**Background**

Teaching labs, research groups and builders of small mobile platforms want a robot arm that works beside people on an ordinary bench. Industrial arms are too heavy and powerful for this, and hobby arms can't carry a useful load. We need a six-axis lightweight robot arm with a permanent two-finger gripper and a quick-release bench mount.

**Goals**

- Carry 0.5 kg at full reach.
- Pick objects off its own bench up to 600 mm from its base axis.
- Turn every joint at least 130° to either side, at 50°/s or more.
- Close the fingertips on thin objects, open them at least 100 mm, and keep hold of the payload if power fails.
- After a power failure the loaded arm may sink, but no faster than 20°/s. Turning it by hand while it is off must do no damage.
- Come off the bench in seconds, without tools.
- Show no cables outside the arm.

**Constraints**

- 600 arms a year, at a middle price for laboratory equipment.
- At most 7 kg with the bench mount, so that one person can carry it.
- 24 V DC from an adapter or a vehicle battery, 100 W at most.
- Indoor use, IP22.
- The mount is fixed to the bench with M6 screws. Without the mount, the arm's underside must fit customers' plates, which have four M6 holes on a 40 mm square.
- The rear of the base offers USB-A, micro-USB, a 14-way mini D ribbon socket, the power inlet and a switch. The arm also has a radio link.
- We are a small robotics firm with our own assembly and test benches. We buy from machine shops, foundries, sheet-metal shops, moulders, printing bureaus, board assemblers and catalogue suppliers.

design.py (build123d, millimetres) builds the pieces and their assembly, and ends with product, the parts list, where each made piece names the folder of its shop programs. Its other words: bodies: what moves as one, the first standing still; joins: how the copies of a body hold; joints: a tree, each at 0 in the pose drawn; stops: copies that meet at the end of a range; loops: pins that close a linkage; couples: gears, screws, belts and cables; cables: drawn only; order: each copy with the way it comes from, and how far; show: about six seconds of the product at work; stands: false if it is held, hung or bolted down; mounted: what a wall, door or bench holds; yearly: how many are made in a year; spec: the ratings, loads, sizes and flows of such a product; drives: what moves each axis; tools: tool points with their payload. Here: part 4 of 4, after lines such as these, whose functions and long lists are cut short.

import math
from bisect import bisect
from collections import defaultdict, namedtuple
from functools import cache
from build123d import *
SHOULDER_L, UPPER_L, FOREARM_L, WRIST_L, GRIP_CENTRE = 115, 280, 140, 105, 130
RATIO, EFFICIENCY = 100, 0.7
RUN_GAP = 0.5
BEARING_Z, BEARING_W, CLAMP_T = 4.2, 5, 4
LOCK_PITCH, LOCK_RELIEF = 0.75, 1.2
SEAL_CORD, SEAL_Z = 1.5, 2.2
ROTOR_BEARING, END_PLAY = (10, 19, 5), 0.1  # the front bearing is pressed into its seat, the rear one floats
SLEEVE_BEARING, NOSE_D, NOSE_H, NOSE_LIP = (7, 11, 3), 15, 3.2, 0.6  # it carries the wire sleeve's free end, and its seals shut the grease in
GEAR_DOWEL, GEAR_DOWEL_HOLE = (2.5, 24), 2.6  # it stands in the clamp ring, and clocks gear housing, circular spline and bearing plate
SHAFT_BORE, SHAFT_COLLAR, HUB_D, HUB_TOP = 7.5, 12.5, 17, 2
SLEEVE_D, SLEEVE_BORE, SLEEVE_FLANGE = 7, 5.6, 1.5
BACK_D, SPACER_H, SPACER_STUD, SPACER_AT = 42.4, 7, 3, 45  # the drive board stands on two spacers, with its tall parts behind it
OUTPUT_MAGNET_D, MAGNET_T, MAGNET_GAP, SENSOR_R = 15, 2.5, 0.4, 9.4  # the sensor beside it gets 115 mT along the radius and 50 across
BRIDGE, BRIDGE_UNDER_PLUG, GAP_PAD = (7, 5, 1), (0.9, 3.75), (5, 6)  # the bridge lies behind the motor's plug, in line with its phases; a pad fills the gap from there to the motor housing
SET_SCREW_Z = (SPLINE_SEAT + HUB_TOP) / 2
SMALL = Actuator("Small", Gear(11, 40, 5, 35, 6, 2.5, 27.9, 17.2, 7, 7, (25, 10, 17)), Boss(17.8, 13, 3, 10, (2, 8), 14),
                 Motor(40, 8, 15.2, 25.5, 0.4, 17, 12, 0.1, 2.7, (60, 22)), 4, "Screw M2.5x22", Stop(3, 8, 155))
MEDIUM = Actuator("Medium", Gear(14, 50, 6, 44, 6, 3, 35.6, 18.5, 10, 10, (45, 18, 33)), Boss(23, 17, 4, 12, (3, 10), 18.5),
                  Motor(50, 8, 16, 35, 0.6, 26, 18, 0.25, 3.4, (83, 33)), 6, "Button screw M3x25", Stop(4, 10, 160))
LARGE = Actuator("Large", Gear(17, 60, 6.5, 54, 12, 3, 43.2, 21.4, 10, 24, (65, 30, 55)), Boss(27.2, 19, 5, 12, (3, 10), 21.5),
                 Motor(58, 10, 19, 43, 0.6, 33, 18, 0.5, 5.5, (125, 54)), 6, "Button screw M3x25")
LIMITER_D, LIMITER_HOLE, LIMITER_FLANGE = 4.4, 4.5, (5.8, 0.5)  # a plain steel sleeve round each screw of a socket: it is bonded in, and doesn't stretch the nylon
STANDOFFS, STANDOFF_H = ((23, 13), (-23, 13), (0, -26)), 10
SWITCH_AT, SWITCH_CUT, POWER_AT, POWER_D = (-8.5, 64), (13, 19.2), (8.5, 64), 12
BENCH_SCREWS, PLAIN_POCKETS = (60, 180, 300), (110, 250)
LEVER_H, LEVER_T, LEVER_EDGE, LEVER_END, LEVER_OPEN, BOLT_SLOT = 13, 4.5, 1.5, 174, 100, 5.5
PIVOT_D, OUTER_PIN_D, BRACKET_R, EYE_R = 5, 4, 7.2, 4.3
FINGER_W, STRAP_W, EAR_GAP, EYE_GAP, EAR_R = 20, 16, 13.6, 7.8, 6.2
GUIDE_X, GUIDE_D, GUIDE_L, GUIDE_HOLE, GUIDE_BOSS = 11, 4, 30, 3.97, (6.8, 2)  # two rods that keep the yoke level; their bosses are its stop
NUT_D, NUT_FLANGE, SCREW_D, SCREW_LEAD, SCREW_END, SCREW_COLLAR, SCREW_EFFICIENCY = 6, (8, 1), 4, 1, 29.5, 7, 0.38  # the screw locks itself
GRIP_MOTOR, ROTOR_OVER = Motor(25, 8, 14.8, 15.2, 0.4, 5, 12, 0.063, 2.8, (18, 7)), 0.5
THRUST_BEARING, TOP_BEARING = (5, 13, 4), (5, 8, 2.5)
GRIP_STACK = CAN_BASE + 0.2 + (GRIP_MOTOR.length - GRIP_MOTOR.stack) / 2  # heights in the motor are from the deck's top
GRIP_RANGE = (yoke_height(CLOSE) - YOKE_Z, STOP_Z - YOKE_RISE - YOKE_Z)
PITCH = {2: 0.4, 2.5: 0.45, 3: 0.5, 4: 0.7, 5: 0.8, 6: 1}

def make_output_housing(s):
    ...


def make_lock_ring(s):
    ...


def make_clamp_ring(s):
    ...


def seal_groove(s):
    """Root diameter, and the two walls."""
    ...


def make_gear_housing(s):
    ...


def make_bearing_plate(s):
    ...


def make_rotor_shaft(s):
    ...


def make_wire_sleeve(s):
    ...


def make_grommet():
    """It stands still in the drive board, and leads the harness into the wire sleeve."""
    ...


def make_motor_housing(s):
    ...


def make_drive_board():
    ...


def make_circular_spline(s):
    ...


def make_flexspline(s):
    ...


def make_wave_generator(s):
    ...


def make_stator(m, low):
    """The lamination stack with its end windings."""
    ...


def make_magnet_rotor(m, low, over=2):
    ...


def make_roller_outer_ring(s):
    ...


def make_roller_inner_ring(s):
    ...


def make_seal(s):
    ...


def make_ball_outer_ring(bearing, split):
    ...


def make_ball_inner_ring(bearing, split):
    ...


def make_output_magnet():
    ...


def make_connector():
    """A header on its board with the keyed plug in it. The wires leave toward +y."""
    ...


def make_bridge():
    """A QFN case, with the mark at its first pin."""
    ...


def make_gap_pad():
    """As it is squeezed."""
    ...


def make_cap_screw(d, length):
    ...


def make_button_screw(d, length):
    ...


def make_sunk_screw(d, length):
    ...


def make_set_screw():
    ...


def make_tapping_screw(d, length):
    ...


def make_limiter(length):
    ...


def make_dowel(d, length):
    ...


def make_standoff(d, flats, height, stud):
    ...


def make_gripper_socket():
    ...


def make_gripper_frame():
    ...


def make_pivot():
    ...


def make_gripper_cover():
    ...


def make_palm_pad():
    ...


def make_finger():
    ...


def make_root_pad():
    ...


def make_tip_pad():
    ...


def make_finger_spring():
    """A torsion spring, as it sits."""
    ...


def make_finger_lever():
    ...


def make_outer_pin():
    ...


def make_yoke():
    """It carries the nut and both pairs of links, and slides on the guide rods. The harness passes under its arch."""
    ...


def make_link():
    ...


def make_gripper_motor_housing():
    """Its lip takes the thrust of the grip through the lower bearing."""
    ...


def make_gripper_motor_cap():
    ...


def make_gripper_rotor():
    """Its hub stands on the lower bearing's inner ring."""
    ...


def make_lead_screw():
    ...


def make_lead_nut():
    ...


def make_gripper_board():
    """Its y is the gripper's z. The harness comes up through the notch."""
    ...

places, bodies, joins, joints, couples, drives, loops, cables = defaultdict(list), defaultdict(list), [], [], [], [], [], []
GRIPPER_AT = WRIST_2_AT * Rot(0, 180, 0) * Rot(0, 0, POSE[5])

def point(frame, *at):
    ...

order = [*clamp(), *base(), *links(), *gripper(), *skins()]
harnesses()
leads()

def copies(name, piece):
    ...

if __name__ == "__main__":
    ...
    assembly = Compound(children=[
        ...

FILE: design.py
        *copies("Large output housing", make_output_housing(LARGE)),  # Large output housing
        *copies("Large lock ring", make_lock_ring(LARGE)),  # Large lock ring
        *copies("Large clamp ring", make_clamp_ring(LARGE)),  # Large clamp ring
        *copies("Large gear housing", make_gear_housing(LARGE)),  # Large gear housing
        *copies("Large bearing plate", make_bearing_plate(LARGE)),  # Large bearing plate
        *copies("Large rotor shaft", make_rotor_shaft(LARGE)),  # Large rotor shaft
        *copies("Large wire sleeve", make_wire_sleeve(LARGE)),  # Large wire sleeve
        *copies("Large motor housing", make_motor_housing(LARGE)),  # Large motor housing
        *copies("Large circular spline", make_circular_spline(LARGE)),  # Large circular spline
        *copies("Large flexspline", make_flexspline(LARGE)),  # Large flexspline
        *copies("Large wave generator", make_wave_generator(LARGE)),  # Large wave generator
        *copies("Large seal", make_seal(LARGE)),  # Large seal
        *copies("Large motor stator", make_stator(LARGE.motor, LARGE.stack)),  # Large motor stator
        *copies("Large motor rotor", make_magnet_rotor(LARGE.motor, LARGE.stack)),  # Large motor rotor
        *copies("Large output bearing outer ring", make_roller_outer_ring(LARGE)),  # Large output bearing outer ring
        *copies("Large output bearing inner ring", make_roller_inner_ring(LARGE)),  # Large output bearing inner ring
        *copies("Rotor bearing inner ring", make_ball_inner_ring(ROTOR_BEARING, 12.9)),  # Rotor bearing inner ring
        *copies("Rotor bearing outer ring", make_ball_outer_ring(ROTOR_BEARING, 12.9)),  # Rotor bearing outer ring
        *copies("Sleeve bearing inner ring", make_ball_inner_ring(SLEEVE_BEARING, 8.4)),  # Sleeve bearing inner ring
        *copies("Sleeve bearing outer ring", make_ball_outer_ring(SLEEVE_BEARING, 8.4)),  # Sleeve bearing outer ring
        *copies("Output encoder magnet", make_output_magnet()),  # Output encoder magnet
        *copies("Drive board", make_drive_board()),  # Drive board
        *copies("Motor bridge", make_bridge()),  # Motor bridge
        *copies("Gap pad", make_gap_pad()),  # Gap pad
        *copies("Board spacer", make_standoff(2, 3.5, SPACER_H, SPACER_STUD)),  # Board spacer
        *copies("Board grommet", make_grommet()),  # Board grommet
        *copies("Harness connector", make_connector()),  # Harness connector
        *copies("Gripper socket", make_gripper_socket()),  # Gripper socket
        *copies("Gripper cover", make_gripper_cover()),  # Gripper cover
        *copies("Gripper frame", make_gripper_frame()),  # Gripper frame
        *copies("Gripper board", make_gripper_board()),  # Gripper board
        *copies("Gripper motor housing", make_gripper_motor_housing()),  # Gripper motor housing
        *copies("Gripper motor cap", make_gripper_motor_cap()),  # Gripper motor cap
        *copies("Gripper motor stator", make_stator(GRIP_MOTOR, GRIP_STACK)),  # Gripper motor stator
        *copies("Gripper motor rotor", make_gripper_rotor()),  # Gripper motor rotor
        *copies("Thrust bearing inner ring", make_ball_inner_ring(THRUST_BEARING, 7.6)),  # Thrust bearing inner ring
        *copies("Thrust bearing outer ring", make_ball_outer_ring(THRUST_BEARING, 7.6)),  # Thrust bearing outer ring
        *copies("Top bearing inner ring", make_ball_inner_ring(TOP_BEARING, 6.1)),  # Top bearing inner ring
        *copies("Top bearing outer ring", make_ball_outer_ring(TOP_BEARING, 6.1)),  # Top bearing outer ring
        *copies("Guide rod", make_dowel(GUIDE_D, GUIDE_L)),  # Guide rod
        *copies("Lead screw", make_lead_screw()),  # Lead screw
        *copies("Lead nut", make_lead_nut()),  # Lead nut
        *copies("Yoke", make_yoke()),  # Yoke
        *copies("Link", make_link()),  # Link
        *copies("Finger lever", make_finger_lever()),  # Finger lever
        *copies("Finger spring", make_finger_spring()),  # Finger spring
        *copies("Finger", make_finger()),  # Finger
        *copies("Root pad", make_root_pad()),  # Root pad
        *copies("Tip pad", make_tip_pad()),  # Tip pad
        *copies("Palm pad", make_palm_pad()),  # Palm pad
        *copies("Finger pivot", make_pivot()),  # Finger pivot
        *copies("Pivot screw", make_sunk_screw(3, 6)),  # Pivot screw
        *copies("Outer pin", make_outer_pin()),  # Outer pin
        *copies("Set screw", make_set_screw()),  # Set screw
        *copies("Button screw M3x25", make_button_screw(3, 25)),  # Button screw M3x25
        *copies("Countersunk screw M3x10", make_sunk_screw(3, 10)),  # Countersunk screw M3x10
        *copies("Countersunk screw M6x16", make_sunk_screw(6, 16)),  # Countersunk screw M6x16
        *copies("Compression limiter 7", make_limiter(7)),  # Compression limiter 7
        *copies("Compression limiter 15", make_limiter(15)),  # Compression limiter 15
        *copies("Compression limiter 20", make_limiter(20)),  # Compression limiter 20
        *copies("Compression limiter 25", make_limiter(25)),  # Compression limiter 25
        *copies("Dowel 2x8", make_dowel(*SMALL.boss.dowel)),  # Dowel 2x8
        *copies("Dowel 3x10", make_dowel(*LARGE.boss.dowel)),  # Dowel 3x10
        *copies("Dowel 2.5x24", make_dowel(*GEAR_DOWEL)),  # Dowel 2.5x24
        *copies("Dowel 3x14", make_dowel(3, 14)),  # Dowel 3x14
        *copies("Dowel 5x8", make_dowel(5, 8)),  # Dowel 5x8
        *copies("Dowel 5x12", make_dowel(5, 12)),  # Dowel 5x12
        *copies("Screw M2x5", make_cap_screw(2, 5)),  # Screw M2x5
        *copies("Screw M2.5x10", make_cap_screw(2.5, 10)),  # Screw M2.5x10
        *copies("Screw M2.5x22", make_cap_screw(2.5, 22)),  # Screw M2.5x22
        *copies("Screw M3x6", make_cap_screw(3, 6)),  # Screw M3x6
        *copies("Screw M3x10", make_cap_screw(3, 10)),  # Screw M3x10
        *copies("Screw M3x12", make_cap_screw(3, 12)),  # Screw M3x12
        *copies("Screw M3x20", make_cap_screw(3, 20)),  # Screw M3x20
        *copies("Screw M3x25", make_cap_screw(3, 25)),  # Screw M3x25
        *copies("Screw M3x30", make_cap_screw(3, 30)),  # Screw M3x30
        *copies("Screw M3x35", make_cap_screw(3, 35)),  # Screw M3x35
        *copies("Screw M3x40", make_cap_screw(3, 40)),  # Screw M3x40
        *copies("Screw M4x12", make_cap_screw(4, 12)),  # Screw M4x12
        *copies("Screw M5x12", make_cap_screw(5, 12)),  # Screw M5x12
        *copies("Screw M5x45", make_cap_screw(5, 45)),  # Screw M5x45
        *copies("Tapping screw 2.2x6.5", make_tapping_screw(2.2, 6.5)),  # Tapping screw 2.2x6.5
        *copies("Tapping screw 2.9x22", make_tapping_screw(2.9, 22)),  # Tapping screw 2.9x22
    ])


# ================================================================ parts list
def made(material, finish, *names, **more):
    return {name: {"folder": name.lower().replace(" ", "_"), "material": material, "finish": finish, **more} for name in names}


def bought(name, what, material, finish, grams, **more):
    return {name: {"bought": what, "material": material, "finish": finish, "grams": grams, **more}}


def thread(male, d, pitch, start, end):
    return {"male": male, "d": d, "pitch": pitch, "from": list(start), "to": list(end)}


def motor_name(m):
    return f"frameless brushless motor {m.d} x {m.stack} with Hall sensors and plug, 24 V, {m.torque} N m at {m.amps} A"


def ball_bearing(name, bearing, grams):
    what = f"sealed miniature ball bearing {bearing[0]} x {bearing[1]} x {bearing[2]}"
    return {**bought(f"{name} bearing inner ring", what, "steel", "steel", grams / 2), **bought(f"{name} bearing outer ring", what, "steel", "steel", grams / 2)}


def standoff(name, d, height, stud, grams):
    return bought(name, f"brass board spacer M{d} x {height}, with stud", "brass", "brass", grams,
                  threads=[thread(True, d, PITCH[d], (0, 0, -d / 4), (0, 0, -stud)), thread(False, d, PITCH[d], (0, 0, height), (0, 0, height - 2 * d))])


def actuator_pieces(s):
    n, g, m = s.name, s.gear, s.motor
    reducer, motor = f"strain wave gear set, cup type, size {g.size}, {RATIO}:1, hub bored {ROTOR_BEARING[0]}", motor_name(m)
    bearing, ring_grams = f"slim crossed roller bearing {g.od} x {s.bearing_d} x {BEARING_W}", round(0.3 * g.od)
    fine = lambda male, low, high: [thread(male, s.lock_d, LOCK_PITCH, (0, 0, low), (0, 0, high))]
    return {**made(ALUMINIUM, "aluminium", f"{n} gear housing", f"{n} motor housing", f"{n} bearing plate", f"{n} wire sleeve"),
            **made(ALUMINIUM, "aluminium", f"{n} output housing", threads=fine(False, RUN_GAP / 2, BEARING_Z - LOCK_RELIEF)),
            **made(ALUMINIUM, "aluminium", f"{n} lock ring", threads=fine(True, 0.4, BEARING_Z - 0.8)),
            **made(STAINLESS, "stainless steel", f"{n} rotor shaft"), **made("alloy steel 42CrMo4", "steel", f"{n} clamp ring"),
            **bought(f"{n} circular spline", reducer, "steel", "steel", g.grams[0]), **bought(f"{n} flexspline", reducer, "steel", "steel", g.grams[1]),
            **bought(f"{n} wave generator", reducer, "steel", "steel", g.grams[2], threads=[thread(False, 3, 0.5, (ROTOR_BEARING[0] / 2, 0, SET_SCREW_Z), (HUB_D / 2, 0, SET_SCREW_Z))]),
            **bought(f"{n} motor stator", motor, "steel", "copper", m.grams[0]), **bought(f"{n} motor rotor", motor, "steel", "nickel", m.grams[1]),
            **bought(f"{n} output bearing outer ring", bearing, "steel", "steel", ring_grams), **bought(f"{n} output bearing inner ring", bearing, "steel", "steel", ring_grams),
            f"{n} seal": {"bought": f"ORING {seal_groove(s)[0]:g}x{SEAL_CORD}"}}


ALUMINIUM, STAINLESS, NYLON = "aluminium 6061-T6", "stainless steel 303", "PA6-GF30"
WHITE, BLACK, BLUE = "#ececee plastic", "#262626 plastic", "#1c2a8c plastic"
LEAD_SCREW = f"lead screw {SCREW_D} x {SCREW_LEAD} with machined end and flanged nut"
POWER_SOCKET = "round panel power socket, 4 poles, 24 V 7.5 A"
pieces = {
    **made(ALUMINIUM, "#202020 anodised", "Socket", "Clamp lever"),
    **made(ALUMINIUM, "aluminium", "Knob", "Base plate", "Base tube", "Gripper motor housing", "Gripper motor cap"),
    **made(ALUMINIUM, "grey anodised", "Yoke"),
    **made("brass C360", "brass", "Cam saddle"),
    **made(STAINLESS, "stainless steel", "Cam barrel", "Finger pivot"),
    **made("stainless steel 304", "stainless steel", "Link"),
    **made("PC", WHITE, "Front base skin", "Rear base skin", "Shoulder wedge skin", "Shoulder tongue skin", "Upper arm skin", "Upper arm cover", "Forearm wedge skin", "Forearm tongue skin",
           "Forearm cover", "Wrist wedge skin", "Wrist tongue skin", "Gripper cover"),
    **made(NYLON, BLACK, "Shoulder skeleton", "Upper arm skeleton", "Forearm skeleton", "Wrist skeleton", "Gripper socket", "Gripper frame", "Finger lever"),
    **made("PP", WHITE, "Finger"),
    **made("stainless spring steel 301", "stainless steel", "Finger spring"),
    **made("TPE", BLUE, "Root pad", "Tip pad", "Palm pad"),
    **made("acetal (POM)", WHITE, "Small cable bush", "Medium cable bush", "Board grommet"),
    **made("FR4", "green plastic", "Drive board", "Gripper board", "Connector board", "Bus card", "Processor board", "Antenna card"),
    **actuator_pieces(SMALL), **actuator_pieces(MEDIUM), **actuator_pieces(LARGE),
    **{f"{name} bearing {ring} ring": {"bought": f"BEARING {number}"} for name, number in (("Rotor", 6800), ("Thrust", 695)) for ring in ("inner", "outer")},
    **ball_bearing("Sleeve", SLEEVE_BEARING, 0.8), **ball_bearing("Top", TOP_BEARING, 0.4),
    **bought("Output encoder magnet", f"diametric ring magnet {OUTPUT_MAGNET_D} x {SLEEVE_D} x {MAGNET_T}", "neodymium", "nickel", 2.6),
    **bought("Harness connector", "Pico-Lock side-entry header with keyed locking plug, 8 ways, 1.5 pitch, 3.5 A a way", "pa66", "ivory plastic", 0.6),
    **bought("Motor bridge", "three-phase bridge chip DRV8316CT, 35 V, 8 A peak, 1.8 W", "epoxy", BLACK, 0.1),
    **bought("Gap pad", f"soft self-adhesive thermal gap pad {GAP_PAD[0]} x {GAP_PAD[1]} x {SPACER_H - BRIDGE[2] + 0.5}, 6 W/m K", "silicone", "grey rubber", 0.6),
    **bought("Supply connector", "JST VH upright header with locking plug, 2 ways, 10 A a way", "pa66", "ivory plastic", 1.2),
    **bought("Stacking connector", "board-to-board connector pair, 2 x 10 ways, 2 pitch, 10 high", "pa66", BLACK, 1.5),
    **bought("USB-A socket", "USB 2.0 type A board socket, Molex 67643", "steel", "nickel", 1.8),
    **bought("Micro-USB socket", "USB 2.0 micro-B board socket", "steel", "nickel", 0.3),
    **bought("Expansion socket", "mini D ribbon board socket, 14 ways", "steel", "nickel", 6),
    **bought("Status lamp", "right-angle indicator LED, 3 mm, red and green", "pa66", "green plastic", 0.3),
    **bought("Power socket", POWER_SOCKET, "brass", "nickel", 7, threads=[thread(True, POWER_D, 1, (0, 0, -12), (0, 0, 0))]),
    **bought("Power socket nut", POWER_SOCKET, "brass", "nickel", 1, threads=[thread(False, POWER_D, 1, (0, 0, 0), (0, 0, 2))]),
    **standoff("Standoff", 3, STANDOFF_H, 6, 2.2), **standoff("Board spacer", 2, SPACER_H, SPACER_STUD, 0.6),
    **{name: bought(name, f"flanged plain compression limiter for M3, {LIMITER_D} x {length}", "steel", "zinc steel", round(0.056 * length + 0.07, 2))[name]
       for length in (7, 15, 20, 25) for name in [f"Compression limiter {length}"]},
    **bought("Gripper motor stator", motor_name(GRIP_MOTOR), "steel", "copper", GRIP_MOTOR.grams[0]),
    **bought("Gripper motor rotor", motor_name(GRIP_MOTOR), "steel", "nickel", GRIP_MOTOR.grams[1]),
    **bought("Lead screw", LEAD_SCREW, "steel", "stainless steel", 5),
    **bought("Lead nut", LEAD_SCREW, "brass", "brass", 1.1),
    **bought("Guide rod", f"hardened ground pin {GUIDE_D} x {GUIDE_L}, ISO 8734", "steel", "steel", 2.9),
    **{name: piece for s, grams in ((SMALL, 0.4), (MEDIUM, 1))
       for name, piece in bought(f"{s.name} stop pin", f"hardened ground pin {s.stop.d} x {s.stop.length}, ISO 8734", "steel", "steel", grams).items()},
    "Power switch": {"bought": "SWITCH rocker"},
    "Set screw": {"bought": "ISO4026 M3x3"},
    "Bench screw": {"bought": "ISO4762 M6x16", "finish": "blackened steel"},
    "Pivot screw": {"bought": "ISO10642 M3x6", "finish": "blackened steel"},
    **bought("Outer pin", f"centre-grooved pin {OUTER_PIN_D} x {STRAP_W}, ISO 8742", "steel", "blackened steel", 1.6),
    **{name: {"bought": f"{standard} {name.split()[-1]}"} for kind, standard in (("Screw M", "ISO4762"), ("Button screw", "ISO7380"), ("Countersunk screw", "ISO10642"), ("Tapping screw", "TAPPING"), ("Dowel", "ISO2338"))
       for name in places if name.startswith(kind)},
}

product = {
    "name": "Six-axis lightweight robot arm with two-finger gripper",
    "yearly": 600,
    "pieces": pieces,
    "bodies": dict(bodies),
    "joins": joins,
    "joints": joints,
    "loops": loops,
    "couples": couples,
    "stops": [{"joint": "grip", "at": round(end, 2), "between": pair} for end, pair in zip(GRIP_RANGE, (["Tip pad-1", "Tip pad-2"], ["Yoke-1", "Gripper frame-1"]))]
    + [{"joint": "clamp", "at": 0, "between": ["Clamp lever-1", "Socket-1"]}, {"joint": "clamp", "at": LEVER_OPEN, "between": ["Clamp lever-1", "Screw M5x45-1"]}],
    "drives": drives,
    "tools": [{"on": "Palm pad-1", "at": point(GRIPPER_AT, 0, 0, GRIP_CENTRE), "payload_kg": 0.5}],
    # Rails: 24 V, 4.2 A at peak, from the external adapter through the power socket and the rocker switch to the processor board, past its 5 A fuse and
    # surge diode, and through the red harness (two ways of 3.5 A for each pole) to each drive board and the gripper board. 5 V, 1.5 A and 3.3 V, 0.8 A are
    # made on the processor board and reach the other base boards through the stacking connectors; every drive board and the gripper board makes its own 3.3 V, 0.3 A.
    # Each board has its own bulk capacitors, and a chopper on the processor board burns what the motors feed back above 31 V (20 W), clear of the supply's range of 18 to 30 V.
    # Motors: three leads from each of the seven stators to the 8 A bridge on its board (2.8 A all day; 3.8 A at peak, which is 3.1 A rms in a lead; the gripper's motor is held to 2.8 A). All three currents are measured.
    # At 2.8 A a drive board loses 2.8 W. Its two earthed lands and brass spacers, and the gap pad on its bridge, keep it 15 K above the motor housing.
    # Encoders: five leads from each stator's Hall sensors, in the same plug, give the rotor's place. The one ring magnet of a joint turns with its output, and is read
    # by a sensor on the drive board. The gripper finds its open stop by the motor's current, and counts from there in steps of 0.024. All report over the blue Ethernet harness.
    # There are no holding brakes and no fans. The optional stop button lies in the adapter's lead, and like the rocker switch it cuts every drive;
    # three transistors on each drive board then tie its motor's phases together through 0.47 ohm each, so that the loaded arm sinks at 13 degrees a second at most.
    "cables": cables,
    "order": order,
    "show": [{"move": {"grip": round(GRIP_RANGE[1], 2), "base turn": 35, "shoulder": -8, "wrist bend": 12, "forearm roll": -12, "gripper roll": 21}, "seconds": 1},
             {"move": {"shoulder": -32, "elbow": 10, "wrist bend": 14}, "seconds": 1},
             {"move": {"grip": -1}, "seconds": 0.8},
             {"move": {"shoulder": 10, "elbow": 25, "wrist bend": 0, "forearm roll": 40, "base turn": -10, "gripper roll": -50}, "seconds": 1.3},
             {"move": {"shoulder": -25, "elbow": 5, "wrist bend": 12, "forearm roll": -12, "base turn": -55, "gripper roll": -70}, "seconds": 1.3},
             {"move": {"grip": round(GRIP_RANGE[1], 2)}, "seconds": 0.8}],
    "stands": False,
    "mounted": ["Socket-1", *(f"Bench screw-{k + 1}" for k in range(len(BENCH_SCREWS)))],
    # 5.4 kg for the arm, and an estimated 0.6 kg for socket, lever and knob.
    "spec": {"grams": 6000, "volts": 24, "watts": 100, "ip": 22},
}
